**Kick-off: 70 mm servo motor for packaging machines**

Packaging-machine builders want a small brushless servo motor with a holding brake, an absolute encoder and a terminal box. They bolt it straight into their machines, and the amplifier stands in their cabinet. We plan 5,000 a year. It is a middle-priced product: buyers compare quotes, but a stopped line costs them more than the motor.

**Fixed by the machine and its cables**
- Face 70 mm square, pilot 60 j6 by 2.5 mm, four M5 socket-head bolts on a 75 mm circle, entered from the motor's side.
- Shaft end 11 k6 by 23 mm, key 4 × 4 × 16 mm, M4 centre thread.
- Aluminium machine plate, at least 250 × 250 × 10 mm.
- Screened power cable of 11.3 to 12.6 mm and feedback cable of 8 to 9 mm, cut to length on site.

**Targets**
- 2 N m continuously at 5,000 rpm, 6.5 N m peak, from 3 × 400 V, in air of 40 °C.
- 300 N across the middle of the shaft end and 80 N along it, for 20,000 hours at a mean of 3,000 rpm.
- Holds 2 N m with the power off; 24 V releases it.
- Knows its position after a power cut, over at least 1,000 turns.
- IP65.
- No wider than its face, at most 240 mm long behind it and 80 mm high above the shaft's axis. At most 4 kg.
- A motor can be exchanged without rewiring the cables. Encoder and brake can be exchanged with the shaft still coupled.

**Making it**

We wind and assemble motors and have lathes, mills, grinders and presses. Regular suppliers cast, forge, extrude, mould, cut sheet, harden, coat and populate circuit boards.

---

## What reaches the shaft and bearings

Rated power is 2 N m × 524 rad/s = 1,050 W. The machine drives from the rotor shaft directly, so there is no gearing.

The bearings' middles lie 16 and 158.4 mm behind the flange face, and the side load acts 11.5 mm in front of it. The front bearing carries 300 × 169.9 / 142.4 = 358 N, the rear one 58 N. An outward pull of 80 N adds to the 35 N of the bearing preload, which makes 115 N along the shaft.

## Getting a stator between four bolts

M5 heads, 8.5 mm across, sit behind the flange on the 75 mm circle. Their inner edges are 33.25 mm from the axis. The body's diagonal flats lie at 32.7 mm, which leaves 0.55 mm. Between the bolts, four slabs take the body out to 65 mm across and give metal for the housing screws.

A 60 mm stator bore leaves 2.5 mm of wall under the slabs; 62 mm would leave 1.5 mm.

| Choice | Taken | Alternative, and why it loses |
|---|---|---|
| Main housing | Own extrusion, bored | Die casting: 1° of draft over 139 mm is 2.4 mm a side, about the whole wall |
| Brake's place | Between rotor and rear bearing | Behind the bearing: lining dust shares the encoder's room, and the encoder hangs 27 mm further out |
| Rear bearing | Slides against a wave washer | Fixed: at 100 K of warming, aluminium outgrows steel by 142 × 11×10⁻⁶ × 100 = 0.16 mm |
| Leads to the box | Two ways, before and behind the brake | One way at the rear: 1.4 mm phase leads do not pass the 1 mm gap round the brake |
| Cable sealing | One rubber slab under a plate | Two glands: an M20 hexagon sweeps about 28 mm, the hood's back offers 22.5 mm, and the hood must grow |

The brake's place has a price. The rear bearing must pass the brake's 28 mm bore, so it is a 6901, 24 mm outside.

## Torque against heat

Twelve slots and ten poles allow one short coil on each tooth. The stack is 70 mm long with a 35 mm bore. At 2 N m the shear stress in the gap is 2 / (2π × 0.0175² × 0.07) = 15 kPa; at the peak it is 48 kPa.

Each tooth carries 56 turns of 0.5 mm wire, and four coils in series make a phase. That is 224 turns of about 0.17 m, or 3.5 Ω. I estimate 2.35 A and 345 V for the rated point when hot, and 8.2 A for the peak. Copper loss is 3 × 2.35² × 3.5 = 58 W cold and about 86 W hot. With iron and friction I expect 125 W and a winding at 143 °C. The released brake adds 10 W, not counted here. The wire carries 12 A/mm², which is high for a motor without a fan. Insulation is therefore class F (155 °C), with a thermistor in each phase that trips at 150 °C.

The magnets reach a radius of 16.7 mm and the glass bandage 16.95 mm, so 0.55 mm of air remains. At 5,000 rpm a magnet pulls outward with 0.00385 × 0.0153 × 524² = 16 N. Three magnet rings, each turned by 2° from the next, reduce cogging.

## Keeping a steel stator in a hot aluminium tube

The stack is 0.1 mm larger than its bore. Heat takes about 0.065 mm of that and tolerances 0.02 mm, so the grip nearly vanishes. Retaining compound carries the torque: 13,200 mm² × 2 MPa × 0.03 m = 790 N m. Ahead of the seat the bore is 60.5 mm, so the stack passes the O-ring's land. Behind it a step to 59 mm stops the stack.

## Shaft, bearings and brake

The front 6201 is fixed. A circlip and a shoulder hold its inner ring; the flange and a keeper plate hold its outer ring. The equivalent load is about 420 N (0.56 × 358 + 1.9 × 115). With a rating of 6.8 kN, fatigue life is (6,800 / 420)³ × 10⁶ / 180,000 = 23,600 hours.

The shaft is C45. Side load bends the 11.5 mm circlip groove with 300 × 22.5 / 149 = 45 MPa. The keyway leaves a round section of 8.5 mm, less the 4 mm centre thread, where peak torque makes about 6,500 / 115 = 57 MPa of shear. Notches may raise these to 45 × 4 = 180 MPa and 57 × 2 = 114 MPa; C45 endures about 250 and 150 MPa alternating, so the shaft holds. The seal's track is 11.94 mm, so the 12 mm bearing slides over it without scratching it.

The bought spring-applied brake holds 2.5 N m. Its disc floats on a splined hub. The bought encoder counts 4,096 turns; a central screw clamps it to the shaft and a thin spring ring takes its torque.

## A box that unplugs

The site's cables end in three pluggable screw terminals, and the lid holds both cables. To exchange a motor, the fitter first locks the load in the machine, as its brake leaves with the motor, then takes off four lid screws, pulls the terminals and frees the supply's earth core from its screw in the base. One bar presses both cable screens into bare cradles in the lid, which earths them and takes the pull.

The box stands on both housings. They are milled to one height, and a dowel clocks them. Internal leads end in plugs that pass the 12.6 mm grommets end first.

For IP65 there are three O-rings, a fluororubber shaft seal, gaskets under the box and behind the lid, and a sponge gasket under the lid. All rubber gaskets are squeezed to a metal stop.

## What each piece is made of

| Pieces | Material | Process, and what it asks |
|---|---|---|
| Front flange | Aluminium 6061-T6 | Sawn bar, turned and milled; 5,000 a year do not need a casting for the precise face and bearing seat |
| Main and rear housing | Aluminium 6063-T6 | Extruded, then machined; one outline along the length |
| Rear cover, box base, lid, cable entry, end plate | Aluminium A380 | Die-cast; draft on every wall, about 0.5 mm of stock where machined |
| Shaft | C45 | Turned, seal track hardened, ground; a lead-in at each seat |
| Stator and rotor laminations | M270-35A, 0.35 mm | Stamped, 200 of each, bonded |
| Balance rings | Brass C360 | Turned; drilled for balance |
| Tooth insulators | PPS-GF40 | Moulded; thick saddle hollowed |
| Slot wedges | PPS-GF40 | Profile, sawn |
| Slot liners | Polyester film faced with aramid paper | Die-cut, folded hot |
| Bearing keeper; backing plate | S355; DC01 | Stamped, plated |
| Screen clamp | S355 | Laser-cut, plated |
| Gaskets; cable seal | FKM, silicone sponge; FKM | Die-cut; moulded |
| Terminal board | FR4 | Etched, soldered |
| Shaft cap | LDPE | Moulded |

Wire, magnets, brake, encoder, bearings, O-rings, shaft seal, connectors and the hot-surface sign are bought. Encoder, connectors and sign are ordered for 120 °C.

## Building and opening it

1. Wind and impregnate the stator, then shrink it into the warm housing.
2. Build the rotor with brake hub, both bearings and flange. No pressing force then crosses the balls later.
3. Slide the rotor in. The 35 mm bore passes the 27 mm hub and the 24 mm bearing.
4. Screw the brake into the rear housing and slide both over the bearing.
5. Fit encoder, cover, box, board and lid, then seal, key and cap.

Two notches let a screwdriver lift the cover for the encoder. The brake comes off with the rear housing, but box and encoder must come off first.

## Check against the brief

| Target | Verdict |
|---|---|
| Machine face and shaft end | Met; the bolts go in without washers, since a 10 mm washer would touch the body |
| 2 N m at 5,000 rpm, 40 °C | Missed: at the upper estimate the encoder exceeds its own limit, 124 °C against 120 °C. The winding, 143 °C estimated without the brake's 10 W, is 12 K below the class limit but only 7 K below the thermistors' trip, which those 10 W can all but use up; the longer stack must cool it too, to be tested |
| 6.5 N m peak, 400 V | To be tested; connectors carry at least 10 A against 8.2 A |
| 20,000 hours under load | Fatigue life met, 23,600 hours; grease life at this heat to be tested |
| Hold 2 N m | Met cold by its rating, 2.5 N m. The brake must be ordered for 120 °C too, which it isn't yet; hold, and release by 24 V, when hot to be tested |
| Position over 1,000 turns | Met, 4,096 |
| IP65 | To be tested |
| Width, length, height | Met: 70, 212.5 and 68.5 mm, over screw heads |
| 4 kg | 3.2 kg estimated; a longer stack adds about 20 g a millimetre, so up to 3.2 + 27.5 × 0.02 = 3.75 kg; to be weighed |
| Both cable sizes | Met: seal holes of 10.5 and 7.2 mm grip the smallest jackets, plate holes of 13 and 9.4 mm pass the largest; other sizes are not provided for |
| Exchange without rewiring | Met for all terminals; the earth core's lug is unscrewed |
| Encoder and brake service | Encoder: met, with the lid off to unplug it; its hub has no key, so its angle to the magnets must be set in the amplifier before the motor runs. Brake: to be tested; the whole box comes off, and only the front bearing and the coupling then hold the rotor against the magnets' pull. No brake holds the load meanwhile, so it must first be locked in the machine |
| Middle price | Not costed; parts and labour, with the longer stack, have to be priced against rival quotes before release |

Heat is the weak spot. I estimate 110 to 124 °C at the housings, while the encoder is rated to 120 °C. The stack must grow into the 240 − 212.5 = 27.5 mm of length still free, to cut the copper loss, with fewer turns of thicker wire so that 400 V still reach 5,000 rpm; how far has to be worked out, and it costs weight and magnets. Even then the housings burn a hand, so the machine needs an airy guard round the motor, and a yellow hot-surface sign, 23 × 38 mm, is glued into the lid's roof to warn the fitter. The box may reach 100 to 115 °C, so the site's cables need a jacket for that. The instructions to be packed with each motor are still to be written; they must ask for the guard, for cables rated to 120 °C, and for the load to be locked in the machine before motor or brake comes off. The heat run, on the smallest machine plate, 250 × 250 × 10 mm, comes before any tooling is ordered.

To the buyer: the model that follows still has the 70 mm stack with 56 turns a tooth. We release the motor only when the longer stack and its winding are worked out and have passed the heat run. Can your machines take the guard, and cables rated to 120 °C? Both points stay open until you answer.

design.py (build123d, millimetres) builds the pieces and their assembly, and ends with product, the parts list, where each made piece names the folder of its shop programs. Its other words: bodies: what moves as one, the first standing still; joins: how the copies of a body hold; joints: a tree, each at 0 in the pose drawn; cables: drawn only; order: each copy with the way it comes from, and how far; show: about six seconds of the product at work; stands: false if it is held, hung or bolted down; mounted: what a wall, door or bench holds; in_place: wound, tied or threaded where it sits; yearly: how many are made in a year; spec: the ratings, loads, sizes and flows of such a product; drives: what moves each axis; tools: tool points with their payload. Part 1 of 2:

FILE: design.py
"""Brushless servo motor, frame 70, 2 N m at 5,000 rpm, with holding brake, absolute encoder and terminal box."""

import math

from build123d import *


# Round pieces have the motor's axis as their z, pointing to the rear, and y up.
# A station (..._AT, ..._END) is a distance behind the flange face.
AXIS_HEIGHT = 35
LEAD_IN = 0.5  # chamfer on bores, spigots and shaft steps
SPIGOT_PLAY = 0.04
PRESS = 0.03  # interference of the rotor's laminations and balance rings, on a knurled seat
# Full heat takes 0.065 of the stator's fit and tolerances 0.02, so it is also shrunk in on retaining compound:
# 13,000 mm2 at 2 MPa hold 790 N m without any grip
SHRINK_FIT = 0.1
STOCK = 0.5  # left on die castings where they are machined
CAST_ROUND = 0.6  # inside corners of die castings
CLEARANCE = {2.5: 2.7, 3: 3.4, 4: 4.5}  # ISO 273 holes by screw size
PITCH = {2.5: 0.45, 3: 0.5, 4: 0.7}
CAP_HEAD = {2.5: (4.5, 2), 3: (5.5, 2.5), 4: (7, 3)}  # ISO 4762: head diameter, key size

# Front flange: IEC 60072 face with a 60 j6 pilot and four M5 bolts on a 75 circle
FLANGE_SIDE, FLANGE_THICK, FLANGE_CORNER = 70, 8, 6.2
FLANGE_BREAK = 0.3  # on the edges that the fitter's hand meets: rim, holes in the face and the lip of the recess
SINK_BREAK_ARC = 270  # round each flange screw it stops short of the pilot, which the cutter must not touch
PILOT_D, PILOT_HIGH = 60, 2.5
RECESS_D, RECESS_AT = 54, 1.5
MOUNT_PCD, MOUNT_HOLE, MOUNT_ANGLE = 75, 5.5, 45
FLANGE_SCREW_PCD, FLANGE_SCREW_ANGLE = 68, 30
KEEPER_PCD, KEEPER_ANGLE = 45, 30
SINK_D, SINK_DEEP, KEEPER_SINK_D = 7.8, 4.2, 8.1  # counterbores of the M4 screws
SEAL_WASHER = (4.2, 7.9, 1)  # DIN 7603 A 4 x 8: closes the holes of the keeper screws
KEEPER_SINK_DEEP = SINK_DEEP + SEAL_WASHER[2]
SEAL_D, SEAL_WIDE, SEAL_AT = 19, 5, 2.5
SEAL_LIP_D, SEAL_LIP = 16.5, 1  # shoulder behind the seal
KEEPER_D, KEEPER_BORE, KEEPER_THICK = 53, 27, 5
KEEPER_NIP = 0.2  # the bearing, up to 0.12 under its width, stands proud of the hub, so that the keeper clamps it

# Spigots with static O-rings, ISO 3601 cord 1.5 squeezed by a fifth
SPIGOT_LONG, CORD, GROOVE_DEEP, GROOVE_WIDE, GROOVE_LAND = 6, 1.5, 1.2, 2.15, 2
MOUTH, LEAD_ANGLE = 0.6, 20  # each bore opens by twice what its ring stands proud, on a taper

# Ball bearings, shielded (2Z), clearance C3, with polyurea grease for 150 C: bore, inner ring, outer ring's bore, outside, width
FRONT_BEARING, FRONT_BEARING_AT = (12, 18.4, 19, 32, 10), 11  # 6201, fixed
REAR_BEARING, REAR_BEARING_AT = (12, 15.8, 16.4, 24, 6), 155.4  # 6901, sliding; it passes through the brake
FRONT_BEARING_END = FRONT_BEARING_AT + FRONT_BEARING[4]
REAR_BEARING_END = REAR_BEARING_AT + REAR_BEARING[4]
WAVE_D, WAVE_BORE, WAVE_THICK, WAVE_HIGH = 23.6, 19.5, 0.3, 1.4  # free height 2.6, 35 N as fitted

# Body section: four slabs round an octagon, the corners open for the mounting bolts
BODY_SIDE, SLAB_WIDE, SLAB_CHAMFER, CORNER_FLATS, BODY_ROUND = 65, 42, 1.5, 65.4, 1
SEAM_AT, SEAM_CHAMFER, COVER_AT, BODY_END = 147, 0.4, 197, 200
HOUSING_LONG, REAR_LONG = SEAM_AT - FLANGE_THICK, COVER_AT - SEAM_AT
HOUSING_FRONT_BORE, HOUSING_REAR_BORE = 60.5, 59  # the stator clears the first, and the step of the second stops it
DOWEL_AT, DOWEL_D, DOWEL_LONG, DOWEL_DEEP, DOWEL_PLAY = (17, -28.5), 3, 10, 6, 0.1  # clocks the rear housing
DOWEL_DRILL, DOWEL_DRILLED = 2.8, 7.5
BOX_SEAT = 0.4  # milled off both housings under the box, to one height above their bores
TIE_X, TIE_Y, TIE_SINK_D, TIE_SINK_DEEP = 28, 16.5, 5.9, 3.5  # tie screws in the side slabs

# Stator: 12 slots, needle-wound on the teeth
STATOR_D, STATOR_BORE, STACK_AT, SHEET, SHEETS = 60, 35, 38, 0.35, 200
STACK_LONG = SHEET * SHEETS
STACK_END = STACK_AT + STACK_LONG
SLOTS, TOOTH_WIDE, SLOT_IN, SLOT_OUT, SLOT_MOUTH, SLOT_ROUND = 12, 4.2, 18.7, 27.1, 2, 0.5
HALF_PITCH = 180 / SLOTS
LINER_THICK, LINER_OVER = 0.18, 2  # it turns under the tooth tips up to the slot's mouth, and overhangs the stack
WEDGE_WIDE, WEDGE_WEB, WEDGE_OVER, WEDGE_PLAY = 5, 1.2, 5, 0.1  # its head shuts the liner, with 2.3 of creepage; its web parts the coils
COIL_IN, COIL_OUT, NEEDLE_LANE = 19.5, 27.1, 1.8  # along the tooth; the lane between two coils takes a needle of 1.4
COIL_BEND, SADDLE_HOLLOW = TOOTH_WIDE / 2 + LINER_THICK, (6, 1.6, 2.8)
CHEEK_HIGH, INNER_CHEEK, OUTER_CHEEK = 9, (17.6, 18.65), (27.55, 28.95, 9.6)  # from, to, width
PEG_D, PEG_LONG, PEG_R = 1.2, 2, 28.3
THERMISTOR = (3, 5, 1.6)

# Rotor: 10 poles in three rings, each turned against cogging
POLES, RINGS, SKEW = 10, 3, 2
CORE_D, CORE_BORE, SEAT_R = 30, 16, 13.9
MAGNET_WIDE, MAGNET_THICK, MAGNET_LONG, MAGNET_CROWN, MAGNET_PLAY = 8.4, 2.8, 23, 14, 0.1
BANDAGE_THICK, BANDAGE_LAP, RESIN = 0.25, 2.5, 0.015  # leaves over 0.5 of air; the magnetic gap is 0.8
BALANCE_D, BALANCE_THICK = 2 * (SEAT_R + MAGNET_THICK), 3
PACKETS = [round(SHEETS * k / RINGS) for k in range(RINGS + 1)]  # first sheet of each packet

# Holding brake, 2.5 N m, 24 V
BRAKE_D, BRAKE_BORE, BRAKE_AT, BRAKE_END = 52, 28, 128, 155
BRAKE_PLATE, BRAKE_DISC, BRAKE_ARMATURE, BRAKE_GAP = 2.5, 3.5, 3, 0.15
BRAKE_DISC_D, BRAKE_HUB_D, BRAKE_HUB_AT, BRAKE_HUB_LONG = 38, 25, 129, 12
SPLINES, SPLINE_D, SPLINE_WIDE, SPLINE_PLAY = 12, 27, 3, 0.06  # the disc floats on the hub, with 1.5 to spare in front and 7 behind
BRAKE_PCD, BRAKE_ANGLE, BRAKE_SLEEVE_D, BRAKE_THREAD, BRAKE_LEAD_HOLE = 44, 30, 5, 8, 7.5  # the lead's plug passes its hole

# Encoder with its spring-plate torque support
ENCODER_D, ENCODER_AT, ENCODER_LONG, ENCODER_HUB_D, ENCODER_WEB = 36, 170, 22, 13, 4
SUPPORT_PCD, SUPPORT_WIDE, SUPPORT_THICK = 49, 7.6, 0.3
SUPPORT_RING, SUPPORT_DISC = (38, 41.2), (16, 32)  # four free arcs of 24 mm: 0.5 of end float asks 1.3 N and 160 MPa

# Inside of the rear housing and its cover
BRAKE_POCKET_D, BRAKE_PILOT, BRAKE_SCREW_AT = 54, 1.5, 158.5
SHAFT_HOLE, SUPPORT_RELIEF_D, SUPPORT_RELIEF = 19, 43, 1.5  # the relief lets the torque support flex
COVER_BORE, COVER_SPIGOT_BORE = 57, 51
PRY_R, PRY_WIDE, PRY_DEEP, PRY_ANGLE = 30.2, 5.4, 1.2, 45  # two notches for a screwdriver lift the cover off its O-ring

# Ways for the leads into the box, each with a sleeve grommet that the finished plugs pass end first
WAY_D, WAY_DEEP, FRONT_WAY_AT, REAR_WAY_AT = 14, 5.5, 126, 174  # front: phases and thermistors; rear: encoder and brake
GROMMET_D, GROMMET_BORE, GROMMET_LONG, GROMMET_COLLAR_D, GROMMET_COLLAR = 14.3, 12.6, 8, 15.2, 0.8

# Shaft: end 11 k6 x 23 with DIN 6885 key and DIN 332 centre thread M4
SHAFT_END_D, SHAFT_END_LONG = 11, 23
JOURNAL_D, COLLAR_D, NECK_D, BRAKE_SEAT_D, STUB_D = 12.01, 18, 15.4, 14, 7.98
TRACK_D = 11.94  # the seal's 12 h11, which the bearing passes without touching
STUB_AT, SHAFT_END, CENTRE_DEEP, CORE_LEAD = 163.5, 178, 4.5, 1.8
KEY_WIDE, KEYWAY_DEEP, KEY_LONG, KEY_AT = 4, 2.5, 16, -12
BRAKE_KEY_WIDE, BRAKE_KEYWAY_DEEP, BRAKE_KEY_LONG, HUB_KEYWAY = 5, 3, 10, 2.3
BRAKE_KEY_AT, KEY_GRIP = BRAKE_HUB_AT + BRAKE_HUB_LONG / 2, 0.02  # keyways P9
CLIP_THICK, CLIP_SLOT = 1, 1.1
FRONT_CLIP, BRAKE_CLIP = (11.5, 3.3, 1.8), (13.4, 3.5, 2.1)  # DIN 471: groove, lug, back
SHAFT_STEPS = [  # diameter, station where it ends, and its lead-ins at the front and the rear: depth, length
    (SHAFT_END_D, 0, (LEAD_IN, LEAD_IN), None),
    (TRACK_D, FRONT_BEARING_AT, ((TRACK_D - SHAFT_END_D) / 2, 1.3), None),
    (JOURNAL_D, FRONT_BEARING_END, ((JOURNAL_D - TRACK_D) / 2, 1), None),
    (COLLAR_D, STACK_AT - BALANCE_THICK, (LEAD_IN, LEAD_IN), (0.3, 0.3)),
    (CORE_BORE + PRESS, STACK_END + BALANCE_THICK + CORE_LEAD, None, ((CORE_BORE + PRESS - NECK_D) / 2, CORE_LEAD)),
    (NECK_D, BRAKE_HUB_AT, None, (0.3, 0.3)),
    (BRAKE_SEAT_D - 0.02, REAR_BEARING_AT, None, (0.3, 0.8)),
    (JOURNAL_D, STUB_AT, None, (LEAD_IN, 1.4)),
    (STUB_D, SHAFT_END, None, (LEAD_IN, LEAD_IN))]
CLIP_GROOVES = [(FRONT_CLIP[0], FRONT_BEARING_AT - CLIP_SLOT), (BRAKE_CLIP[0], BRAKE_HUB_AT + BRAKE_HUB_LONG)]
KEYWAYS = [  # height of the floor above the axis, station, length, width
    (SHAFT_END_D / 2 - KEYWAY_DEEP, KEY_AT, KEY_LONG, KEY_WIDE), (BRAKE_SEAT_D / 2 - BRAKE_KEYWAY_DEEP, BRAKE_KEY_AT, BRAKE_KEY_LONG, BRAKE_KEY_WIDE)]

# Shaft cap
CAP_D, CAP_LONG, CAP_COLLAR_D, CAP_COLLAR, CAP_AT = 14.8, 24.5, 18, 1.2, -1
CAP_RIDGE_WIDE, CAP_RIDGE_TOP, CAP_ROUND, CAP_DRAFT = 6.6, 8.8, 1, 0.7
CAP_WALL, CAP_RIB_PCD, CAP_RIB_D = 1.4, 12.4, 1.2  # four inner ribs close to 0.3 under the shaft's size
CAP_GUSSETS, CAP_GUSSET_LONG, CAP_GUSSET_WIDE = (30, 150, 225, 315), 22, 1.4

# Terminal box: its pieces have their origin in the middle of the lid's joint, y to the rear and z up
BOX_AT, BOX_HEIGHT = 151, 74
BOX_WIDE, BOX_LONG, BOX_ROUND, BOX_DRAFT = 54, 81, 1.5, 1.5
BASE_FOOT = AXIS_HEIGHT + BODY_SIDE / 2 - BOX_SEAT - BOX_HEIGHT
GASKET, RUBBER_GAP, SPONGE_GAP, GASKET_BAND = 1.5, 1.2, 1, 3  # rubber is squeezed by a fifth, the lid's sponge by a third
BASE_FLOOR, RAIL, RAIL_Y, BASE_PAD, BASE_PAD_ROUND = -3, (36, 2), 39, (28, 18), 3
LID_SCREW_X, LID_SCREW_Y, PAD = 23.7, 37, 6.6
LID_RIM, LID_HIGH, LID_FRONT, LID_BACK, LID_WALL = 5, 27.5, -40.2, 34, 2.3
HOOD_WIDE, HOOD_EAVE, ROOF_WIDE, HOOD_ROUND = 48.4, 23.8, 42, 1
NOSE_HIGH, NOSE_END = 13, -16
RELIEF_X, RELIEF_Y, RELIEF_R = 18.5, -31, 3.6  # room for the lid's screws
PANEL, PANEL_AT, PANEL_DEEP = (24, 39), 9.5, 0.6
SIGN, SIGN_THICK = (23, 38), 0.5  # hot-surface sign, glued into the panel
ROOM_X, ROOM_FRONT, ROOM_BACK = 21.8, -37, 31.5  # inside of the box
ROOM_FRONT_NOTCH, ROOM_BACK_NOTCH = (16.2, -28.7), 3.5
PILLAR_WIDE, PILLAR_FRONT, PILLAR_FOOT = 6.6, 28, 8  # takes the entry piece's screws and clocks the screen clamp
BASE_SCREW_X, BASE_SCREW_YS = 11, (-23.5, 25)
EARTH_AT, EARTH_BOSS_D, EARTH_HIGH = (-15.7, 18), 8, 4  # the supply's earth core is bolted to the base, just inside its cable way

# Field cables, power and feedback: smallest and largest jacket
CABLE_SIZES, BRAID = [(11.3, 12.6), (8, 9)], 0.6
# Each braid is folded back over its jacket; one bar draws both into bare cradles in the lid, against pull and to earth the screens
SCREEN_BAR, SCREEN_BAR_ROUND, SCREEN_BAR_THICK, SCREEN_Y, SCREEN_SEAT, SCREEN_NIP = (29, 8), 3, 2.5, 24.3, 10.5, 0.4
CRADLE_WIDE, CRADLE_FOOT = 3.5, 17

# Cable entry piece and end plate: origin between the two cables, z to the rear
ENTRY_HEIGHT, ENTRY_LONG, ENTRY_NECK, ENTRY_NECK_WIDE = 16.5, 20, 8.3, 41.6
ENTRY_LOW, ENTRY_TOP, ENTRY_SHOULDER, ENTRY_TOP_WIDE, ENTRY_BROW, ENTRY_DRAFT = -11.5, 13, 6.2, 38.5, 2, 1
PLATE_THICK, CLAMP_SCREW_X = 4.5, 23.5
CABLE_X, CABLE_WAY, ENTRY_SCREW_Y = 9.6, 13, 3.5
ENTRY_GASKET_SIZE, ENTRY_GASKET_ROUND, ENTRY_PAD = (38.2, 19.4), 5, (5.7, 12.4)
ENTRY_WALL, ENTRY_ROOM = 3.6, (35, 16)
SEAL_SIZE, SEAL_THICK, SEAL_POCKET, SEAL_ROUND = (39, 19.4), 6, 5.35, 5
# A lip grips each jacket, and the chamber behind it takes the squeeze: with the largest cables the pocket is 96% full
SEAL_SKIN, CABLE_LIP, CABLE_GRIP, SEAL_CHAMBER = 0.8, 1.4, 0.8, 3
BACKING_SIZE, BACKING_THICK = (37.8, 18.2), 2.5  # the plate that the seal is squeezed against
CABLE_HOLES = [largest + 0.4 for _, largest in CABLE_SIZES]  # in both plates

# Terminal board and its connectors: place, poles, pitch and turn
BOARD_SIZE, BOARD_Y, BOARD_ROUND, BOARD_THICK, BOARD_AT, BOARD_BOSS_D = (41.4, 32), -3, 1, 1.6, 2, 5.5
POWER_X, FEEDBACK_X, TERMINAL_Y, FRONT_ROW, REAR_ROW = -12.1, 9.6, -8, -15.5, 6.5
BOARD_HOLES = [(-17, 0.5), (FEEDBACK_X, -0.5), (2, -14), (17, -14)]
# The terminals are wired with the lid on the bench, and plugged in; 25 mm lie free between the screen clamp and their mouths.
# The auxiliary one stands lengthwise, as a wall between the power cores and the feedback cores.
TERMINALS = {"Power": ((POWER_X, TERMINAL_Y), 3, 5.08, 0), "Auxiliary": ((-2.7, 6), 4, 2.5, 90), "Feedback": ((FEEDBACK_X, TERMINAL_Y), 8, 2.5, 0)}
SOCKETS = {"Motor": ((POWER_X, FRONT_ROW), 3, 5.08, 0), "Thermistor": ((FEEDBACK_X, FRONT_ROW), 2, 2, 0)}
SIDE_SOCKETS = {"Encoder": ((FEEDBACK_X, REAR_ROW), 8, 2, 0), "Brake": ((-8.5, REAR_ROW), 2, 2, 0)}  # lie flat, under the field cores
PIN = {5.08: (1, 1.3), 2.5: (0.7, 1), 2: (0.5, 0.8)}  # pin and hole by pitch
PIN_LONG, SOCKET_HIGH, SOCKET_FLOOR, SOCKET_WALL, PLUG_HIGH = 3.2, 6, 1.5, 0.6, 7
SIDE_BACK, SIDE_AXIS = 0.5, 2.3  # a side-entry socket's back from its legs, and its contacts above the board
LUG_D, LUG_THICK, LUG_LONG, LUG_BARREL, WASHER_THICK = 7.5, 0.75, 11, 3.3, 0.5

# Tapped holes: thread size, thread depth, depth of the tap drill
FLANGE_TAP, TIE_TAP = (4, 10, 12), (3, 10, 11.5)
COVER_TAP, SUPPORT_TAP, SHAFT_TAP = (3, 7, 8.5), (4, 7, 8.2), (4, 10, 13)
BOARD_TAP, EARTH_TAP, CLAMP_TAP = (2.5, 5.1, 5.8), (4, 6, 7.2), (3, 7, 8.5)
ENTRY_TAP, SCREEN_TAP = (3, 5.3, 6.1), (3, 9, 10)

FROM_BASE, FROM_TOP = (Align.CENTER, Align.CENTER, Align.MIN), (Align.CENTER, Align.CENTER, Align.MAX)


def polar(r, angle):
    return (r * math.cos(math.radians(angle)), r * math.sin(math.radians(angle)))


def circle_of(pcd, count, start):
    return [polar(pcd / 2, start + 360 * k / count) for k in range(count)]


def corners(x, y):
    return [(x, y), (-x, y), (-x, -y), (x, -y)]


def mirrored(half):
    """A symmetric outline from its right half, listed upward."""
    return half + [(-x, y) for x, y in reversed(half)]


def lean(depth, degrees):
    return depth * math.tan(math.radians(degrees))


def pin_row(place, poles, pitch, turn):
    return [(place[0] + x, place[1] + y) for x, y in (polar((k - (poles - 1) / 2) * pitch, turn) for k in range(poles))]


MOUNT_HOLES = circle_of(MOUNT_PCD, 4, MOUNT_ANGLE)
FLANGE_SCREWS = circle_of(FLANGE_SCREW_PCD, 4, FLANGE_SCREW_ANGLE)
KEEPER_SCREWS = circle_of(KEEPER_PCD, 3, KEEPER_ANGLE)
BRAKE_SCREWS = circle_of(BRAKE_PCD, 3, BRAKE_ANGLE)
BRAKE_LEAD = (0, BRAKE_PCD / 2)
SUPPORT_SCREWS = circle_of(SUPPORT_PCD, 2, 0)
TIE_SCREWS, COVER_SCREWS = corners(TIE_X, TIE_Y), corners(TIE_Y, TIE_X)
LID_SCREWS = corners(LID_SCREW_X, LID_SCREW_Y)
BASE_SCREWS = [(x, y) for y in BASE_SCREW_YS for x in (-BASE_SCREW_X, BASE_SCREW_X)]
WAYS = [(0, FRONT_WAY_AT - BOX_AT), (0, REAR_WAY_AT - BOX_AT)]
CABLES = [(CABLE_X, 0), (-CABLE_X, 0)]
ENTRY_SCREWS = [(0, ENTRY_SCREW_Y), (0, -ENTRY_SCREW_Y)]
CLAMP_SCREWS = [(CLAMP_SCREW_X, 0), (-CLAMP_SCREW_X, 0)]
PLATE_HOLES = [*zip(CABLES, CABLE_HOLES), *[(place, CLEARANCE[3]) for place in CLAMP_SCREWS]]


def turned(points):
    """A body of revolution about z from (diameter, z) points."""
    with BuildPart() as body:
        with BuildSketch(Plane.XZ):
            with BuildLine():
                Polyline(*[(d / 2, z) for d, z in points], close=True)
            make_face()
        revolve(axis=Axis.Z)
    return body.part


def drafted(profile, amount, angle, radius=0.0):
    """The profile extruded along z, its sides leaning in by the draft angle and its far edges rounded."""
    way = Vector(0, 0, math.copysign(1, amount))
    solids = []
    for face in profile.sketch.faces():
        solid = Solid.extrude(face, way * abs(amount))
        solid = solid.draft(solid.faces() - solid.faces().filter_by(Plane.XY), Plane(face.center(), z_dir=way), angle)
        solids.append(solid.fillet(radius, solid.faces().sort_by(Axis((0, 0, 0), way))[-1].edges()) if radius else solid)
    return solids


def prism(plane, points):
    """An outline drawn right through a piece."""
    with BuildPart() as body:
        with BuildSketch(plane):
            with BuildLine():
                Polyline(*points, close=True)
            make_face()
        extrude(amount=BOX_LONG, both=True)
    return body.part


def tapped(plane, places, tap):
    """Blind tapped holes that go in against the plane's normal, each with the room that its tap drill leaves."""
    d, thread, drilled = tap
    core = d - PITCH[d]
    hole = turned([(0, 0), (d, 0), (d, -thread), (core, -thread), (core, -drilled), (0, -drilled - 0.18 * core)])
    return [plane.location * Pos(*place) * hole for place in places]


def spigot(bore, root, way):
    """(diameter, z) points of a spigot with its O-ring groove, from its root to its tip."""
    d, floor = bore - SPIGOT_PLAY, bore - 2 * GROOVE_DEEP
    steps = [(d, 0), (d, GROOVE_LAND), (floor, GROOVE_LAND), (floor, GROOVE_LAND + GROOVE_WIDE), (d, GROOVE_LAND + GROOVE_WIDE),
             (d, SPIGOT_LONG - LEAD_IN), (d - 2 * LEAD_IN, SPIGOT_LONG)]
    return [(across, root + way * along) for across, along in steps]


def mouth(bore, face, way):
    """(diameter, z) points of the taper that leads an O-ring into a bore, from the face inward."""
    return [(bore + 2 * MOUTH, face), (bore, face + way * round(MOUTH / lean(1, LEAD_ANGLE), 1))]


def body_section():
    """The outline that both extruded housings and the cover share."""
    side, slab = BODY_SIDE / 2, SLAB_WIDE / 2
    root = CORNER_FLATS / math.sqrt(2) - slab
    corner = [(side, slab - SLAB_CHAMFER), (side - SLAB_CHAMFER, slab), (root, slab), (slab, root), (slab, side - SLAB_CHAMFER), (slab - SLAB_CHAMFER, side)]
    with BuildSketch() as section:
        Polygon(*mirrored([(x, -y) for x, y in reversed(corner)] + corner), align=None)
        fillet(section.vertices(), BODY_ROUND)
    return section.sketch


def top_of_body(station):
    """The body's upper face, in a piece whose origin lies at that station; x and y as in the terminal box."""
    return Plane((0, BODY_SIDE / 2, BOX_AT - station), x_dir=(-1, 0, 0), z_dir=(0, 1, 0))


def box_seat(station, way, screws):
    """What is cut from a housing under the box: its seat, a way for the leads and two M3 threads, these inside one gasket."""
    with BuildPart() as cut:
        with Locations(top_of_body(station)):
            Box(BOX_WIDE, BOX_LONG, BOX_SEAT, align=FROM_TOP)
            with Locations(way):
                Cylinder(WAY_D / 2, WAY_DEEP, align=FROM_TOP)
            with Locations(*screws):
                Cylinder(3 / 2, BODY_SIDE / 8, align=FROM_TOP)
    return cut.part


# Housings

FLANGE_FRONT = [(PILOT_D, 0), (PILOT_D, LEAD_IN - PILOT_HIGH), (PILOT_D - 2 * LEAD_IN, -PILOT_HIGH)]
FLANGE_RECESS = [(RECESS_D + 2 * FLANGE_BREAK, -PILOT_HIGH), (RECESS_D, FLANGE_BREAK - PILOT_HIGH), (RECESS_D, RECESS_AT),
                 (SEAL_D + LEAD_IN, RECESS_AT), (SEAL_D, RECESS_AT + LEAD_IN), (SEAL_D, SEAL_AT + SEAL_WIDE), (SEAL_LIP_D, SEAL_AT + SEAL_WIDE)]
FLANGE_END = FRONT_BEARING_END - KEEPER_NIP
FLANGE_SEAT = [(FRONT_BEARING[3] + 2 * LEAD_IN, FLANGE_END), (FRONT_BEARING[3], FLANGE_END - LEAD_IN), (FRONT_BEARING[3], FRONT_BEARING_AT),
               (KEEPER_BORE, FRONT_BEARING_AT), (KEEPER_BORE, SEAL_AT + SEAL_WIDE + SEAL_LIP), (SEAL_LIP_D, SEAL_AT + SEAL_WIDE + SEAL_LIP)]
FLANGE_BACK = spigot(HOUSING_FRONT_BORE, FLANGE_THICK, 1) + [(KEEPER_D, FLANGE_THICK + SPIGOT_LONG), (KEEPER_D, FLANGE_END)]


def make_front_flange():
    with BuildPart() as flange:
        with BuildSketch() as plate:
            Rectangle(FLANGE_SIDE, FLANGE_SIDE)
            chamfer(plate.vertices(), FLANGE_CORNER)
        extrude(amount=FLANGE_THICK)
        with Locations(*MOUNT_HOLES):
            Hole(MOUNT_HOLE / 2)
        chamfer(flange.faces().filter_by(Plane.XY).edges(), FLANGE_BREAK)
        add(turned([(0, 0), *FLANGE_FRONT, (0, -PILOT_HIGH)]))
        add(turned([(0, FLANGE_THICK), *FLANGE_BACK, (0, FLANGE_END)]))  # spigot and bearing hub
        add(turned([(0, -PILOT_HIGH), *FLANGE_RECESS, *reversed(FLANGE_SEAT), (0, FLANGE_END)]), mode=Mode.SUBTRACT)
        for station, places, d, deep in ((0, FLANGE_SCREWS, SINK_D, SINK_DEEP), (RECESS_AT, KEEPER_SCREWS, KEEPER_SINK_D, KEEPER_SINK_DEEP)):
            with Locations(*[(x, y, station) for x, y in places]):
                Hole(CLEARANCE[4] / 2)
                Cylinder(d / 2, deep, align=FROM_BASE, mode=Mode.SUBTRACT)
        with PolarLocations(FLANGE_SCREW_PCD / 2, len(FLANGE_SCREWS), FLANGE_SCREW_ANGLE):
            Cone(SINK_D / 2 + FLANGE_BREAK, SINK_D / 2 - FLANGE_BREAK, 2 * FLANGE_BREAK, SINK_BREAK_ARC,
                 rotation=(0, 0, -SINK_BREAK_ARC / 2), align=Align.NONE, mode=Mode.SUBTRACT)
    return flange.part


STATOR_SEAT = (STACK_AT - FLANGE_THICK - LEAD_IN, STACK_END - FLANGE_THICK)
HOUSING_BORE = [*mouth(HOUSING_FRONT_BORE, 0, 1), (HOUSING_FRONT_BORE, STATOR_SEAT[0] - CORE_LEAD), (STATOR_D, STATOR_SEAT[0]), (STATOR_D, STATOR_SEAT[1]),
                (HOUSING_REAR_BORE, STATOR_SEAT[1]), *reversed(mouth(HOUSING_REAR_BORE, HOUSING_LONG, -1))]


def make_main_housing():
    with BuildPart() as housing:
        extrude(body_section(), amount=HOUSING_LONG)
        chamfer(housing.edges().group_by(Axis.Z)[-1], SEAM_CHAMFER)
        add(turned([(0, 0), *HOUSING_BORE, (0, HOUSING_LONG)]), mode=Mode.SUBTRACT)
        add(tapped(Plane.XY.rotated((180, 0, 0)), [(x, -y) for x, y in FLANGE_SCREWS], FLANGE_TAP), mode=Mode.SUBTRACT)
        add(tapped(Plane.XY.offset(HOUSING_LONG), TIE_SCREWS, TIE_TAP), mode=Mode.SUBTRACT)
        with Locations((*DOWEL_AT, HOUSING_LONG)):
            Hole(DOWEL_D / 2, DOWEL_DEEP)
            Hole(DOWEL_DRILL / 2, DOWEL_DRILLED)
        add(box_seat(FLANGE_THICK, WAYS[0], BASE_SCREWS[:2]), mode=Mode.SUBTRACT)
    return housing.part


WAVE_SEAT = REAR_BEARING_END + WAVE_HIGH - SEAM_AT
BRAKE_SEAT, ENCODER_SEAT = BRAKE_END - SEAM_AT, ENCODER_AT - SEAM_AT
REAR_SEATS = [(BRAKE_POCKET_D, -SPIGOT_LONG), (BRAKE_POCKET_D, BRAKE_SEAT - BRAKE_PILOT - LEAD_IN), (BRAKE_D + 0.1 + LEAD_IN, BRAKE_SEAT - BRAKE_PILOT - LEAD_IN),
              (BRAKE_D + 0.1, BRAKE_SEAT - BRAKE_PILOT), (BRAKE_D + 0.1, BRAKE_SEAT), (REAR_BEARING[3] + 2 * LEAD_IN, BRAKE_SEAT),
              (REAR_BEARING[3] + 0.01, BRAKE_SEAT + LEAD_IN), (REAR_BEARING[3] + 0.01, WAVE_SEAT), (SHAFT_HOLE, WAVE_SEAT)]
ENCODER_ROOM = [*mouth(COVER_BORE, REAR_LONG, -1), (COVER_BORE, ENCODER_SEAT), (SUPPORT_RELIEF_D, ENCODER_SEAT),
                (SUPPORT_RELIEF_D, ENCODER_SEAT - SUPPORT_RELIEF), (SHAFT_HOLE, ENCODER_SEAT - SUPPORT_RELIEF)]


def make_rear_housing():
    floor = Plane.XY.offset(ENCODER_SEAT)
    with BuildPart() as housing:
        extrude(body_section(), amount=REAR_LONG)
        chamfer(housing.edges().group_by(Axis.Z)[0], SEAM_CHAMFER)
        add(turned([(0, 0), *spigot(HOUSING_REAR_BORE, 0, -1), (0, -SPIGOT_LONG)]))
        add(turned([(0, -SPIGOT_LONG), *REAR_SEATS, *reversed(ENCODER_ROOM), (0, REAR_LONG)]), mode=Mode.SUBTRACT)
        with Locations(*[(x, y, REAR_LONG) for x, y in TIE_SCREWS]):
            CounterBoreHole(CLEARANCE[3] / 2, TIE_SINK_D / 2, TIE_SINK_DEEP)
        with Locations(floor):
            with Locations(*BRAKE_SCREWS):
                CounterBoreHole(CLEARANCE[3] / 2, TIE_SINK_D / 2, ENCODER_AT - BRAKE_SCREW_AT)
            with Locations(BRAKE_LEAD):
                Hole(BRAKE_LEAD_HOLE / 2)
        add(tapped(Plane.XY.offset(REAR_LONG), COVER_SCREWS, COVER_TAP), mode=Mode.SUBTRACT)
        add(tapped(floor, SUPPORT_SCREWS, SUPPORT_TAP), mode=Mode.SUBTRACT)
        with Locations(DOWEL_AT):
            Hole((DOWEL_D + DOWEL_PLAY) / 2, DOWEL_DEEP)
        add(box_seat(SEAM_AT, WAYS[1], BASE_SCREWS[2:]), mode=Mode.SUBTRACT)
    return housing.part


def pry_notches():
    """Cast into the cover's joint face, in two opposite corners of the body."""
    with BuildSketch(Plane.XY.offset(-STOCK)) as notches:
        with PolarLocations(PRY_R, 2, PRY_ANGLE):
            RectangleRounded(2 * PRY_WIDE, PRY_WIDE, 1, align=(Align.MIN, Align.CENTER))
    return drafted(notches, STOCK + PRY_DEEP, 8, CAST_ROUND)


def rear_cover_casting():
    """As it leaves the die, with stock on the spigot and the joint face."""
    tip = -SPIGOT_LONG - STOCK
    with BuildPart() as casting:
        with BuildSketch(Plane.XY.offset(-STOCK)) as outline:
            add(body_section())
        add(drafted(outline, BODY_END - COVER_AT + STOCK, 2.5))
        add(turned([(COVER_BORE + 6 * STOCK, -STOCK), (COVER_BORE + 3 * STOCK, -2.5 * STOCK), (COVER_BORE + 2 * STOCK, tip),
                    (COVER_SPIGOT_BORE + 1, tip), (COVER_SPIGOT_BORE, -STOCK)]))
        add(turned([(0, -STOCK), (COVER_SPIGOT_BORE, -STOCK), (COVER_SPIGOT_BORE - 2, STOCK), (0, STOCK)]), mode=Mode.SUBTRACT)
        add(pry_notches(), mode=Mode.SUBTRACT)
    return casting.part


def make_rear_cover():
    big = 2 * BODY_SIDE
    with BuildPart() as cover:
        add(rear_cover_casting())
        add(turned([(big, 0), *spigot(COVER_BORE, 0, -1), (0, -SPIGOT_LONG), (0, -2 * SPIGOT_LONG), (big, -2 * SPIGOT_LONG)]), mode=Mode.SUBTRACT)
        with Locations(*COVER_SCREWS):
            Hole(CLEARANCE[3] / 2)
    return cover.part


def make_bearing_keeper():
    with BuildPart() as keeper:
        with BuildSketch():
            Circle(KEEPER_D / 2)
            Circle(KEEPER_BORE / 2, mode=Mode.SUBTRACT)
        extrude(amount=KEEPER_THICK)
        with Locations(*KEEPER_SCREWS):
            Hole(4 / 2)
    return keeper.part


# Terminal box

def box_room(radius=1.5):
    """The opening that base, gasket and lid share, drawn in at the corners past the lid's screws."""
    x, y = ROOM_FRONT_NOTCH
    with BuildSketch() as room:
        Polygon(*mirrored([(x, ROOM_FRONT), (x, y), (ROOM_X, y), (ROOM_X, ROOM_BACK - ROOM_BACK_NOTCH), (ROOM_X - ROOM_BACK_NOTCH, ROOM_BACK)]), align=None)
        fillet(room.vertices(), radius)
    return room.sketch


def box_base_casting():
    rim, under = Plane.XY.offset(-SPONGE_GAP), BASE_FOOT + RUBBER_GAP
    floor = Plane.XY.offset(BASE_FLOOR)
    with BuildPart() as casting:
        with BuildSketch(rim) as outline:
            RectangleRounded(BOX_WIDE, BOX_LONG, BOX_ROUND)
        add(drafted(outline, under + SPONGE_GAP, BOX_DRAFT))
        with BuildSketch(rim) as pads:  # corner pads limit the gasket's squeeze
            with Locations(*corners((BOX_WIDE - PAD) / 2, (BOX_LONG - PAD) / 2)):
                RectangleRounded(PAD, PAD, BOX_ROUND)
        add(drafted(pads, SPONGE_GAP, 5))
        with BuildSketch(Plane.XY.offset(under)) as feet:  # the base stands on metal: a pad under each pair of screws, a rail at each end
            with Locations(*WAYS):
                RectangleRounded(*BASE_PAD, BASE_PAD_ROUND)
            with Locations((0, RAIL_Y), (0, -RAIL_Y)):
                SlotOverall(*RAIL)
        add(drafted(feet, -RUBBER_GAP, 5))
        with BuildSketch(rim) as room:
            add(box_room())
        add(drafted(room, BASE_FLOOR + SPONGE_GAP, 6, CAST_ROUND), mode=Mode.SUBTRACT)
        with BuildSketch(floor) as seats:  # seats of the board
            with Locations(*BOARD_HOLES):
                Circle(BOARD_BOSS_D / 2 + 0.3)
        add(drafted(seats, BOARD_AT - BASE_FLOOR, 4))
        with BuildSketch(floor) as boss:  # earth boss
            with Locations(EARTH_AT):
                Circle(EARTH_BOSS_D / 2 + 0.4)
        add(drafted(boss, EARTH_HIGH - BASE_FLOOR, 3.5))
        with BuildSketch(floor) as ways:
            with Locations(*WAYS):
                Circle(WAY_D / 2)
        add(drafted(ways, BASE_FOOT - BASE_FLOOR, -6), mode=Mode.SUBTRACT)
    return casting.part


def make_box_base():
    with BuildPart() as base:
        add(box_base_casting())
        with Locations(*BASE_SCREWS):
            Hole(CLEARANCE[3] / 2)
        with Locations(*LID_SCREWS):
            Hole(3 / 2)
        add(tapped(Plane.XY.offset(BOARD_AT), BOARD_HOLES, BOARD_TAP), mode=Mode.SUBTRACT)
        add(tapped(Plane.XY.offset(EARTH_HIGH), [EARTH_AT], EARTH_TAP), mode=Mode.SUBTRACT)
    return base.part


def lid_hood():
    """The hood on the lid's rim: flared skirt, chamfered roof, sloping nose, and reliefs for the screws."""
    skirt, side, tall = BOX_WIDE / 2 - lean(LID_RIM + STOCK, BOX_DRAFT), HOOD_WIDE / 2, LID_HIGH - LID_RIM
    eave = side - lean(HOOD_EAVE - NOSE_HIGH, BOX_DRAFT)
    back = LID_BACK + STOCK
    with BuildPart() as hood:
        add(prism(Plane.XZ, mirrored([(skirt, LID_RIM), (side, NOSE_HIGH), (eave, HOOD_EAVE), (ROOF_WIDE / 2, LID_HIGH)])))
        add(prism(Plane.YZ, [(LID_FRONT, LID_RIM), (LID_FRONT + lean(NOSE_HIGH - LID_RIM, BOX_DRAFT), NOSE_HIGH), (NOSE_END, LID_HIGH),
                             (back - STOCK / 2, LID_HIGH), (back - STOCK / 2 + lean(tall, 1), LID_RIM)]), mode=Mode.INTERSECT)
        fillet([edge for edge in hood.edges() if edge.center().Z > NOSE_HIGH - HOOD_ROUND and edge.center().Y < LID_BACK], HOOD_ROUND)
        with BuildSketch(Plane.XY.offset(LID_HIGH)) as reliefs:
            spread = lean(tall, BOX_DRAFT)
            with Locations(*[(way * (RELIEF_X - spread + 10), RELIEF_Y + spread - 10) for way in (-1, 1)]):
                RectangleRounded(20, 20, RELIEF_R)
            with Locations(*[(way * (LID_SCREW_X - RELIEF_R - spread + 10), LID_SCREW_Y - RELIEF_R - spread + 10) for way in (-1, 1)]):
                RectangleRounded(20, 20, RELIEF_R + spread)
        add(drafted(reliefs, -tall, BOX_DRAFT), mode=Mode.SUBTRACT)
        with BuildSketch(Plane.XY.offset(LID_HIGH)) as panel:
            with Locations((0, PANEL_AT)):
                RectangleRounded(*PANEL, 0.8)
        add(drafted(panel, -PANEL_DEEP, 15), mode=Mode.SUBTRACT)
    return hood.part


def lid_room():
    """The inside of the lid."""
    roof, slope = LID_HIGH - LID_WALL - PANEL_DEEP / 2, (LID_HIGH - NOSE_HIGH) / (NOSE_END - LID_FRONT)
    nose = NOSE_HIGH - LID_WALL * math.hypot(1, slope)
    with BuildPart() as room:
        with BuildSketch(Plane.XY.offset(-STOCK)) as outline:
            add(box_room())
        add(drafted(outline, roof + STOCK, BOX_DRAFT))
        add(prism(Plane.YZ, [(LID_FRONT, -STOCK), (LID_FRONT, nose), (LID_FRONT + (LID_HIGH - nose) / slope, LID_HIGH), (LID_BACK, LID_HIGH), (LID_BACK, -STOCK)]), mode=Mode.INTERSECT)
        add(prism(Plane.XZ, mirrored([(BOX_WIDE / 2, -STOCK), (BOX_WIDE / 2, roof - 8), (BOX_WIDE / 2 - 9, roof + 1)])), mode=Mode.INTERSECT)
        ceiling = room.faces().filter_by(lambda face: face.normal_at().Z > 0.3).edges()
        fillet([edge for edge in room.edges() if edge in ceiling], CAST_ROUND)
        for front, foot in ((PILLAR_FRONT, PILLAR_FOOT), (SCREEN_Y - PILLAR_WIDE / 2, SCREEN_SEAT)):
            with BuildSketch(Plane.XY.offset(roof)) as pillar:
                with Locations((0, front)):
                    RectangleRounded(PILLAR_WIDE, LID_BACK + 2 - front, 1.5, align=(Align.CENTER, Align.MIN))
            add(drafted(pillar, foot - roof, 2), mode=Mode.SUBTRACT)
        add(cradles(roof), mode=Mode.SUBTRACT)
    return room.part


def cradles(roof):
    """A rib across the lid, with a seat for each cable; the clamp nips even the smallest."""
    with BuildPart() as rib:
        with BuildSketch(Plane.XY.offset(roof)) as root:
            with Locations((0, SCREEN_Y)):
                Rectangle(BOX_WIDE, CRADLE_WIDE)
        add(drafted(root, CRADLE_FOOT - roof, 3.5))
        with BuildSketch(Plane.XZ.offset(-SCREEN_Y)) as seats:
            for (x, _), (smallest, _), d in zip(CABLES, CABLE_SIZES, CABLE_HOLES):
                with Locations((-x, SCREEN_SEAT + smallest + BRAID - SCREEN_NIP - d / 2)):
                    Circle(d / 2)
        extrude(seats.sketch, amount=CRADLE_WIDE, both=True, mode=Mode.SUBTRACT)
    return rib.part


def box_lid_casting():
    with BuildPart() as casting:
        with BuildSketch(Plane.XY.offset(-STOCK)) as rim:
            RectangleRounded(BOX_WIDE, BOX_LONG, BOX_ROUND)
        add(drafted(rim, LID_RIM + STOCK, BOX_DRAFT))
        add(lid_hood())
        add(lid_room(), mode=Mode.SUBTRACT)
    return casting.part


def make_box_lid():
    back = Plane((0, LID_BACK, ENTRY_HEIGHT), x_dir=(-1, 0, 0), z_dir=(0, 1, 0))
    with BuildPart() as lid:
        add(box_lid_casting())
        split(bisect_by=Plane.XY)
        with Locations((0, LID_BACK, LID_RIM)):  # seat of the entry piece
            Box(BOX_WIDE, BOX_LONG, LID_HIGH, align=(Align.CENTER, Align.MIN, Align.MIN), mode=Mode.SUBTRACT)
        with Locations(*LID_SCREWS):
            Hole(CLEARANCE[3] / 2)
        with BuildSketch(back):  # ways for the field cables
            with Locations(*CABLES):
                Circle(CABLE_WAY / 2)
        extrude(amount=ROOM_BACK - LID_BACK - 1.5, mode=Mode.SUBTRACT)
        add(tapped(back, ENTRY_SCREWS, ENTRY_TAP), mode=Mode.SUBTRACT)
        add(tapped(Plane((0, SCREEN_Y, SCREEN_SEAT), z_dir=(0, 0, -1)), [(0, 0)], SCREEN_TAP), mode=Mode.SUBTRACT)
    return lid.part


def make_screen_clamp():
    with BuildPart() as clamp:
        with BuildSketch():
            RectangleRounded(*SCREEN_BAR, SCREEN_BAR_ROUND)
            Circle(CLEARANCE[3] / 2, mode=Mode.SUBTRACT)
        extrude(amount=SCREEN_BAR_THICK)
    return clamp.part


def entry_section():
    with BuildSketch() as section:
        Polygon(*mirrored([(BOX_WIDE / 2, ENTRY_LOW), (BOX_WIDE / 2, ENTRY_SHOULDER), (ENTRY_TOP_WIDE / 2, ENTRY_TOP)]), align=None)
        fillet(section.vertices(), BOX_ROUND)
    return section.sketch


def cable_entry_casting():
    back, ledge = Plane.XY.offset(ENTRY_LONG), SEAL_POCKET + BACKING_THICK
    with BuildPart() as casting:
        with BuildSketch(back) as outline:
            add(entry_section())
        add(drafted(outline, -ENTRY_LONG, ENTRY_DRAFT))
        neck = ENTRY_NECK_WIDE / 2
        for way in (-1, 1):  # the neck clears the lid's screws
            add(prism(Plane.XZ, [(way * (neck - lean(ENTRY_NECK, BOX_DRAFT)), 0), (way * neck, ENTRY_NECK - 1), (way * (neck + 1), ENTRY_NECK),
                                 (way * BOX_WIDE, ENTRY_NECK), (way * BOX_WIDE, 0)]), mode=Mode.SUBTRACT)
        add(prism(Plane.YZ, [(ENTRY_TOP - ENTRY_BROW, 0), (ENTRY_TOP, ENTRY_BROW), (ENTRY_TOP, 0)]), mode=Mode.SUBTRACT)
        with BuildSketch() as seat:  # seat of the gasket
            RectangleRounded(*[side + 0.6 for side in ENTRY_GASKET_SIZE], ENTRY_GASKET_ROUND + 0.3)
            RectangleRounded(*ENTRY_PAD, 2, mode=Mode.SUBTRACT)  # the screws clamp through this pad
        add(drafted(seat, RUBBER_GAP, 10), mode=Mode.SUBTRACT)
        with BuildSketch(back) as pocket:  # pocket of the cable seal
            RectangleRounded(SEAL_SIZE[0] + 0.3, SEAL_SIZE[1] + 0.3, SEAL_ROUND + 0.15)
        add(drafted(pocket, -ledge, 3.5), mode=Mode.SUBTRACT)
        with BuildSketch(back.offset(-ledge)) as room:
            RectangleRounded(*ENTRY_ROOM, SEAL_ROUND - 1)
        add(drafted(room, ENTRY_WALL + ledge - ENTRY_LONG, 3, CAST_ROUND), mode=Mode.SUBTRACT)
        with BuildSketch(Plane.XY.offset(ENTRY_WALL)) as ways:
            with Locations(*CABLES):
                Circle(CABLE_WAY / 2 + 0.25)
        add(drafted(ways, RUBBER_GAP - ENTRY_WALL, 6), mode=Mode.SUBTRACT)
    return casting.part


def make_cable_entry():
    with BuildPart() as entry:
        add(cable_entry_casting())
        with Locations(*ENTRY_SCREWS):
            Hole(CLEARANCE[3] / 2)
        add(tapped(Plane.XY.offset(ENTRY_LONG), CLAMP_SCREWS, CLAMP_TAP), mode=Mode.SUBTRACT)
    return entry.part


def make_end_plate():
    parting = Plane.XY.offset(LEAD_IN)
    with BuildPart() as plate:
        with BuildSketch(parting) as outline:
            add(entry_section())
        add(drafted(outline, PLATE_THICK - LEAD_IN, 2.5))
        add(drafted(outline, -LEAD_IN, 45))
        for place, d in PLATE_HOLES:  # cored
            with Locations(place):
                Cone(d / 2 + lean(PLATE_THICK, 4.5), d / 2, PLATE_THICK, align=FROM_BASE, mode=Mode.SUBTRACT)
    return plate.part


def make_backing_plate():
    with BuildPart() as plate:
        with BuildSketch():
            RectangleRounded(*BACKING_SIZE, SEAL_ROUND - 0.5)
            for place, d in zip(CABLES, CABLE_HOLES):
                with Locations(place):
                    Circle(d / 2, mode=Mode.SUBTRACT)
        extrude(amount=BACKING_THICK)
    return plate.part


def make_cable_seal():
    with BuildPart() as seal:  # 55 Shore A; the fitter cuts out the two skins
        with BuildSketch():
            RectangleRounded(*SEAL_SIZE, SEAL_ROUND)
        extrude(amount=SEAL_THICK)
        for place, (smallest, largest) in zip(CABLES, CABLE_SIZES):
            with Locations(place):
                Cylinder((largest + SEAL_CHAMBER) / 2, SEAL_THICK - CABLE_LIP, align=FROM_BASE, mode=Mode.SUBTRACT)
                Cylinder((smallest - CABLE_GRIP) / 2, SEAL_THICK - SEAL_SKIN, align=FROM_BASE, mode=Mode.SUBTRACT)
    return seal.part


def frame_gasket(size, radius):
    """A narrow band, which two M3 screws can squeeze; size and radius are those of its outside."""
    with BuildPart() as gasket:
        with BuildSketch():
            RectangleRounded(*size, radius)
            RectangleRounded(*[side - 2 * GASKET_BAND for side in size], radius - GASKET_BAND, mode=Mode.SUBTRACT)
        extrude(amount=GASKET)
    return gasket.part


def make_base_gasket():
    margin = GASKET_BAND + 0.5
    return frame_gasket([side + 2 * margin for side in BASE_PAD], BASE_PAD_ROUND + margin)


def make_lid_gasket():
    x, y = BOX_WIDE / 2 - 0.3, BOX_LONG / 2 - 0.3
    with BuildPart() as gasket:
        with BuildSketch() as flat:
            Polygon(*mirrored([(x - PAD, -y), (x - PAD, PAD - y), (x, PAD - y), (x, y - PAD), (x - PAD, y - PAD), (x - PAD, y)]), align=None)
            fillet(flat.vertices(), 1)
            add(box_room(), mode=Mode.SUBTRACT)
        extrude(amount=GASKET)
    return gasket.part


def make_entry_gasket():
    return frame_gasket(ENTRY_GASKET_SIZE, ENTRY_GASKET_ROUND)

def make_terminal_board():
    with BuildPart() as board:
        with BuildSketch():
            with Locations((0, BOARD_Y)):
                RectangleRounded(*BOARD_SIZE, BOARD_ROUND)
            with Locations(*BOARD_HOLES):
                Circle(CLEARANCE[2.5] / 2, mode=Mode.SUBTRACT)
            for place, poles, pitch, turn in (TERMINALS | SOCKETS | SIDE_SOCKETS).values():
                with Locations(*pin_row(place, poles, pitch, turn)):
                    Circle(PIN[pitch][1] / 2, mode=Mode.SUBTRACT)
        extrude(amount=BOARD_THICK)
    return board.part


# Stator

def slot_half_width(r, inset=0.0):
    """Half the width of a slot that lies along x, at x = r."""
    return lean(r, HALF_PITCH) - (TOOTH_WIDE / 2 + inset) / math.cos(math.radians(HALF_PITCH))


def slot_section(inset=0.0):
    inner, outer = SLOT_IN + inset, SLOT_OUT - inset
    with BuildSketch() as slot:
        Polygon((inner, -slot_half_width(inner, inset)), (outer, -slot_half_width(outer, inset)),
                (outer, slot_half_width(outer, inset)), (inner, slot_half_width(inner, inset)), align=None)
        fillet(slot.vertices(), SLOT_ROUND - inset)
    return slot.sketch


def slot_punch():
    """A slot with its mouth, which runs into the bore."""
    with BuildSketch() as punch:
        add(slot_section())
        with Locations((STATOR_BORE / 2 + 0.5, 0)):
            Rectangle(3, SLOT_MOUTH)
    return punch.sketch


def make_stator_lamination():
    with BuildPart() as lamination:
        with BuildSketch():
            Circle((STATOR_D + SHRINK_FIT) / 2)
            Circle(STATOR_BORE / 2, mode=Mode.SUBTRACT)
            with PolarLocations(0, SLOTS):
                add(slot_punch(), mode=Mode.SUBTRACT)
            with PolarLocations(PEG_R, SLOTS, HALF_PITCH):
                Circle(PEG_D / 2, mode=Mode.SUBTRACT)
        extrude(amount=SHEET)
    return lamination.part


def make_slot_liner():
    with BuildPart() as liner:
        with BuildSketch():
            add(slot_section())
            add(slot_section(LINER_THICK), mode=Mode.SUBTRACT)
            with Locations((SLOT_IN, 0)):
                Rectangle(3 * LINER_THICK, SLOT_MOUTH, mode=Mode.SUBTRACT)
        extrude(amount=STACK_LONG + 2 * LINER_OVER)
    return liner.part


def wedge_section():
    """A T: its head lies on the liner's lips under both coils, and its web stands in the needle's lane."""
    foot, tip = SLOT_IN + LINER_THICK, SLOT_OUT - LINER_THICK - WEDGE_PLAY
    shoulder = [(COIL_IN / math.cos(math.radians(HALF_PITCH)) - lean(y, HALF_PITCH), y) for y in (WEDGE_WIDE / 2, WEDGE_WEB / 2)]
    half = [(foot, WEDGE_WIDE / 2), *shoulder, (tip, WEDGE_WEB / 2)]
    with BuildSketch() as section:
        Polygon(*[(x, -y) for x, y in half], *reversed(half), align=None)
        fillet(section.vertices(), 0.2)
    return section.sketch


def make_slot_wedge():
    with BuildPart() as wedge:
        extrude(wedge_section(), amount=STACK_LONG + 2 * WEDGE_OVER)
    return wedge.part


def make_tooth_insulator():
    middle = sum(INNER_CHEEK) / 2
    with BuildPart() as insulator:
        with BuildSketch(Plane.YZ.offset(INNER_CHEEK[1])):  # saddle under the end turns, between the liners
            Rectangle(TOOTH_WIDE, LINER_OVER + LINER_THICK, align=(Align.CENTER, Align.MIN))
            with Locations((0, LINER_OVER + COIL_BEND - TOOTH_WIDE / 2)):
                Circle(TOOTH_WIDE / 2)
            Rectangle(TOOTH_WIDE, TOOTH_WIDE, align=(Align.CENTER, Align.MAX), mode=Mode.SUBTRACT)
        extrude(amount=OUTER_CHEEK[0] + 0.5 - INNER_CHEEK[1])
        with BuildSketch() as inner:  # stands on the tooth's tip, clear of the needle and the wedges
            Circle(INNER_CHEEK[1])
            Circle(INNER_CHEEK[0], mode=Mode.SUBTRACT)
            Polygon(*[(r, way * coil_half_width(r)) for r, way in ((SEAT_R, -1), (COIL_OUT, -1), (COIL_OUT, 1), (SEAT_R, 1))], align=None, mode=Mode.INTERSECT)
            with Locations((middle, 0)):
                Rectangle(COIL_IN - middle, TOOTH_WIDE, align=(Align.MIN, Align.CENTER))
        with BuildSketch() as outer:
            with Locations((OUTER_CHEEK[0], 0)):
                Rectangle(OUTER_CHEEK[1] - OUTER_CHEEK[0], OUTER_CHEEK[2], align=(Align.MIN, Align.CENTER))
        for cheek in (inner, outer):
            add(drafted(cheek, CHEEK_HIGH, 0.6))
        with BuildSketch() as hollow:
            with Locations(((COIL_IN + OUTER_CHEEK[0]) / 2, 0)):
                SlotOverall(*SADDLE_HOLLOW[:2])
        add(drafted(hollow, SADDLE_HOLLOW[2], 1, 0.5), mode=Mode.SUBTRACT)
        with Locations((PEG_R, 0, 0)):
            Cylinder(PEG_D / 2 + 0.02, PEG_LONG, align=FROM_TOP)
    return insulator.part


def coil_half_width(r):
    """How far the turns stand out from the middle of a tooth that lies along x, at x = r."""
    return lean(r, HALF_PITCH) - NEEDLE_LANE / 2 / math.cos(math.radians(HALF_PITCH))


def make_coil():
    """56 turns of 0.5 wire, 0.57 over its enamel, take 84% of each side's 21.5 mm2."""
    widest, corner = COIL_OUT - 0.9, SLOT_ROUND - LINER_THICK
    turns = [(COIL_IN, COIL_BEND), (COIL_OUT - corner, COIL_BEND), (COIL_OUT, COIL_BEND + corner), (widest, coil_half_width(widest)), (COIL_IN, coil_half_width(COIL_IN))]
    with BuildPart() as coil:
        for way, end in ((1, STACK_LONG + LINER_OVER), (-1, -LINER_OVER)):
            side = [(x, way * y) for x, y in turns][::way]
            with BuildSketch(Plane.XY.offset(end)) as bundle:
                Polygon(*side, align=None)
            revolve(bundle.sketch, Axis((0, 0, end), (1, 0, 0)), 180)
            extrude(bundle.sketch, amount=STACK_LONG + 2 * LINER_OVER, dir=(0, 0, -way))
    return coil.part


def make_thermistor():
    with BuildPart() as thermistor:
        Box(*THERMISTOR, align=FROM_BASE)
        fillet(thermistor.edges().group_by(Axis.Z)[-1], 0.5)
    return thermistor.part


# Rotor

def shaft_profile():
    """(diameter, z) points from the drive end to the encoder's end, with a lead-in at every step."""
    points, start = [], -SHAFT_END_LONG
    for d, end, front, rear in SHAFT_STEPS:
        points += [(d - 2 * front[0], start), (d, start + front[1])] if front else [(d, start)]
        points += [(d, end - rear[1]), (d - 2 * rear[0], end)] if rear else [(d, end)]
        start = end
    return list(dict.fromkeys((round(d, 3), round(z, 3)) for d, z in points))


def make_shaft():
    with BuildPart() as shaft:
        add(turned([(0, -SHAFT_END_LONG), *shaft_profile(), (0, SHAFT_END)]))
        for d, start in CLIP_GROOVES:
            add(turned([(d, start), (COLLAR_D, start), (COLLAR_D, start + CLIP_SLOT), (d, start + CLIP_SLOT)]), mode=Mode.SUBTRACT)
        for floor, middle, long, wide in KEYWAYS:
            with BuildSketch(Plane((0, floor, middle), x_dir=(0, 0, 1), z_dir=(0, 1, 0))):
                SlotOverall(long, wide - KEY_GRIP)
            extrude(amount=wide, mode=Mode.SUBTRACT)
        for end in (Plane((0, 0, -SHAFT_END_LONG), z_dir=(0, 0, -1)), Plane.XY.offset(SHAFT_END)):
            add(tapped(end, [(0, 0)], SHAFT_TAP), mode=Mode.SUBTRACT)
            add(end.location * turned([(0, 0), (2 * lean(CENTRE_DEEP, 30), 0), (0, -CENTRE_DEEP)]), mode=Mode.SUBTRACT)  # 60 degree centre
    return shaft.part


def make_rotor_lamination():
    with BuildPart() as lamination:
        with BuildSketch():
            Circle(CORE_D / 2)
            Circle(CORE_BORE / 2, mode=Mode.SUBTRACT)
            with PolarLocations(SEAT_R, POLES):
                Rectangle(MAGNET_THICK, MAGNET_WIDE + MAGNET_PLAY, align=(Align.MIN, Align.CENTER), mode=Mode.SUBTRACT)
        extrude(amount=SHEET)
    return lamination.part


def make_magnet():
    with BuildPart() as magnet:
        with BuildSketch():
            Rectangle(MAGNET_THICK + 1, MAGNET_WIDE, align=(Align.MIN, Align.CENTER))
            with Locations((MAGNET_THICK - MAGNET_CROWN, 0)):
                Circle(MAGNET_CROWN, mode=Mode.INTERSECT)
        extrude(amount=MAGNET_LONG / 2, both=True)
    return magnet.part


def make_bandage():
    with BuildPart() as bandage:
        with BuildSketch():
            Circle(BALANCE_D / 2 + BANDAGE_THICK)
            Circle(BALANCE_D / 2 + RESIN, mode=Mode.SUBTRACT)
        extrude(amount=STACK_LONG + 2 * BANDAGE_LAP)
    return bandage.part


def make_balance_ring():
    with BuildPart() as ring:  # drilled as needed when the rotor is balanced
        with BuildSketch():
            Circle(BALANCE_D / 2)
            Circle(CORE_BORE / 2, mode=Mode.SUBTRACT)
        extrude(amount=BALANCE_THICK)
        chamfer(ring.edges().filter_by(GeomType.CIRCLE), LEAD_IN)
    return ring.part


def cap_gusset():
    root, tip = CAP_D / 2 - 1, CAP_COLLAR_D / 2 - 0.2
    with BuildPart() as gusset:
        with BuildSketch(Plane.XY.offset(-CAP_COLLAR)) as blade:
            Rectangle(CAP_COLLAR_D, CAP_GUSSET_WIDE, align=(Align.MIN, Align.CENTER))
        add(drafted(blade, CAP_COLLAR - CAP_GUSSET_LONG, CAP_DRAFT))
        add(prism(Plane.XZ, [(root, -CAP_COLLAR), (root, -CAP_GUSSET_LONG), (tip, -CAP_COLLAR)]), mode=Mode.INTERSECT)
    return gusset.part


def make_shaft_cap():
    """Its mouth lies at z = 0; it grips the shaft end and covers the key."""
    r = CAP_D / 2
    with BuildPart() as cap:
        with BuildSketch() as outline:
            Circle(r)
            with Locations((0, CAP_RIDGE_TOP / 2)):
                RectangleRounded(CAP_RIDGE_WIDE, CAP_RIDGE_TOP, 1.5)
            fillet([v for v in outline.vertices() if abs(math.hypot(v.X, v.Y) - r) < 0.01 and v.Y > 1], 0.5)
        add(drafted(outline, -CAP_LONG, CAP_DRAFT))
        fillet(cap.edges().group_by(Axis.Z)[0], CAP_ROUND)
        with BuildSketch() as collar:
            Circle(CAP_COLLAR_D / 2)
        add(drafted(collar, -CAP_COLLAR, 3))
        add([Rot(0, 0, angle) * cap_gusset() for angle in CAP_GUSSETS])
        with BuildSketch() as bore:
            Circle(r - CAP_WALL)
            Rectangle(KEY_WIDE + 0.7, CAP_RIDGE_TOP - CAP_WALL + 0.1, align=(Align.CENTER, Align.MIN))
            with PolarLocations(CAP_RIB_PCD / 2, 4, 45):
                Circle(CAP_RIB_D / 2, mode=Mode.SUBTRACT)
        add(drafted(bore, CAP_WALL - CAP_LONG, CAP_DRAFT), mode=Mode.SUBTRACT)
    return cap.part
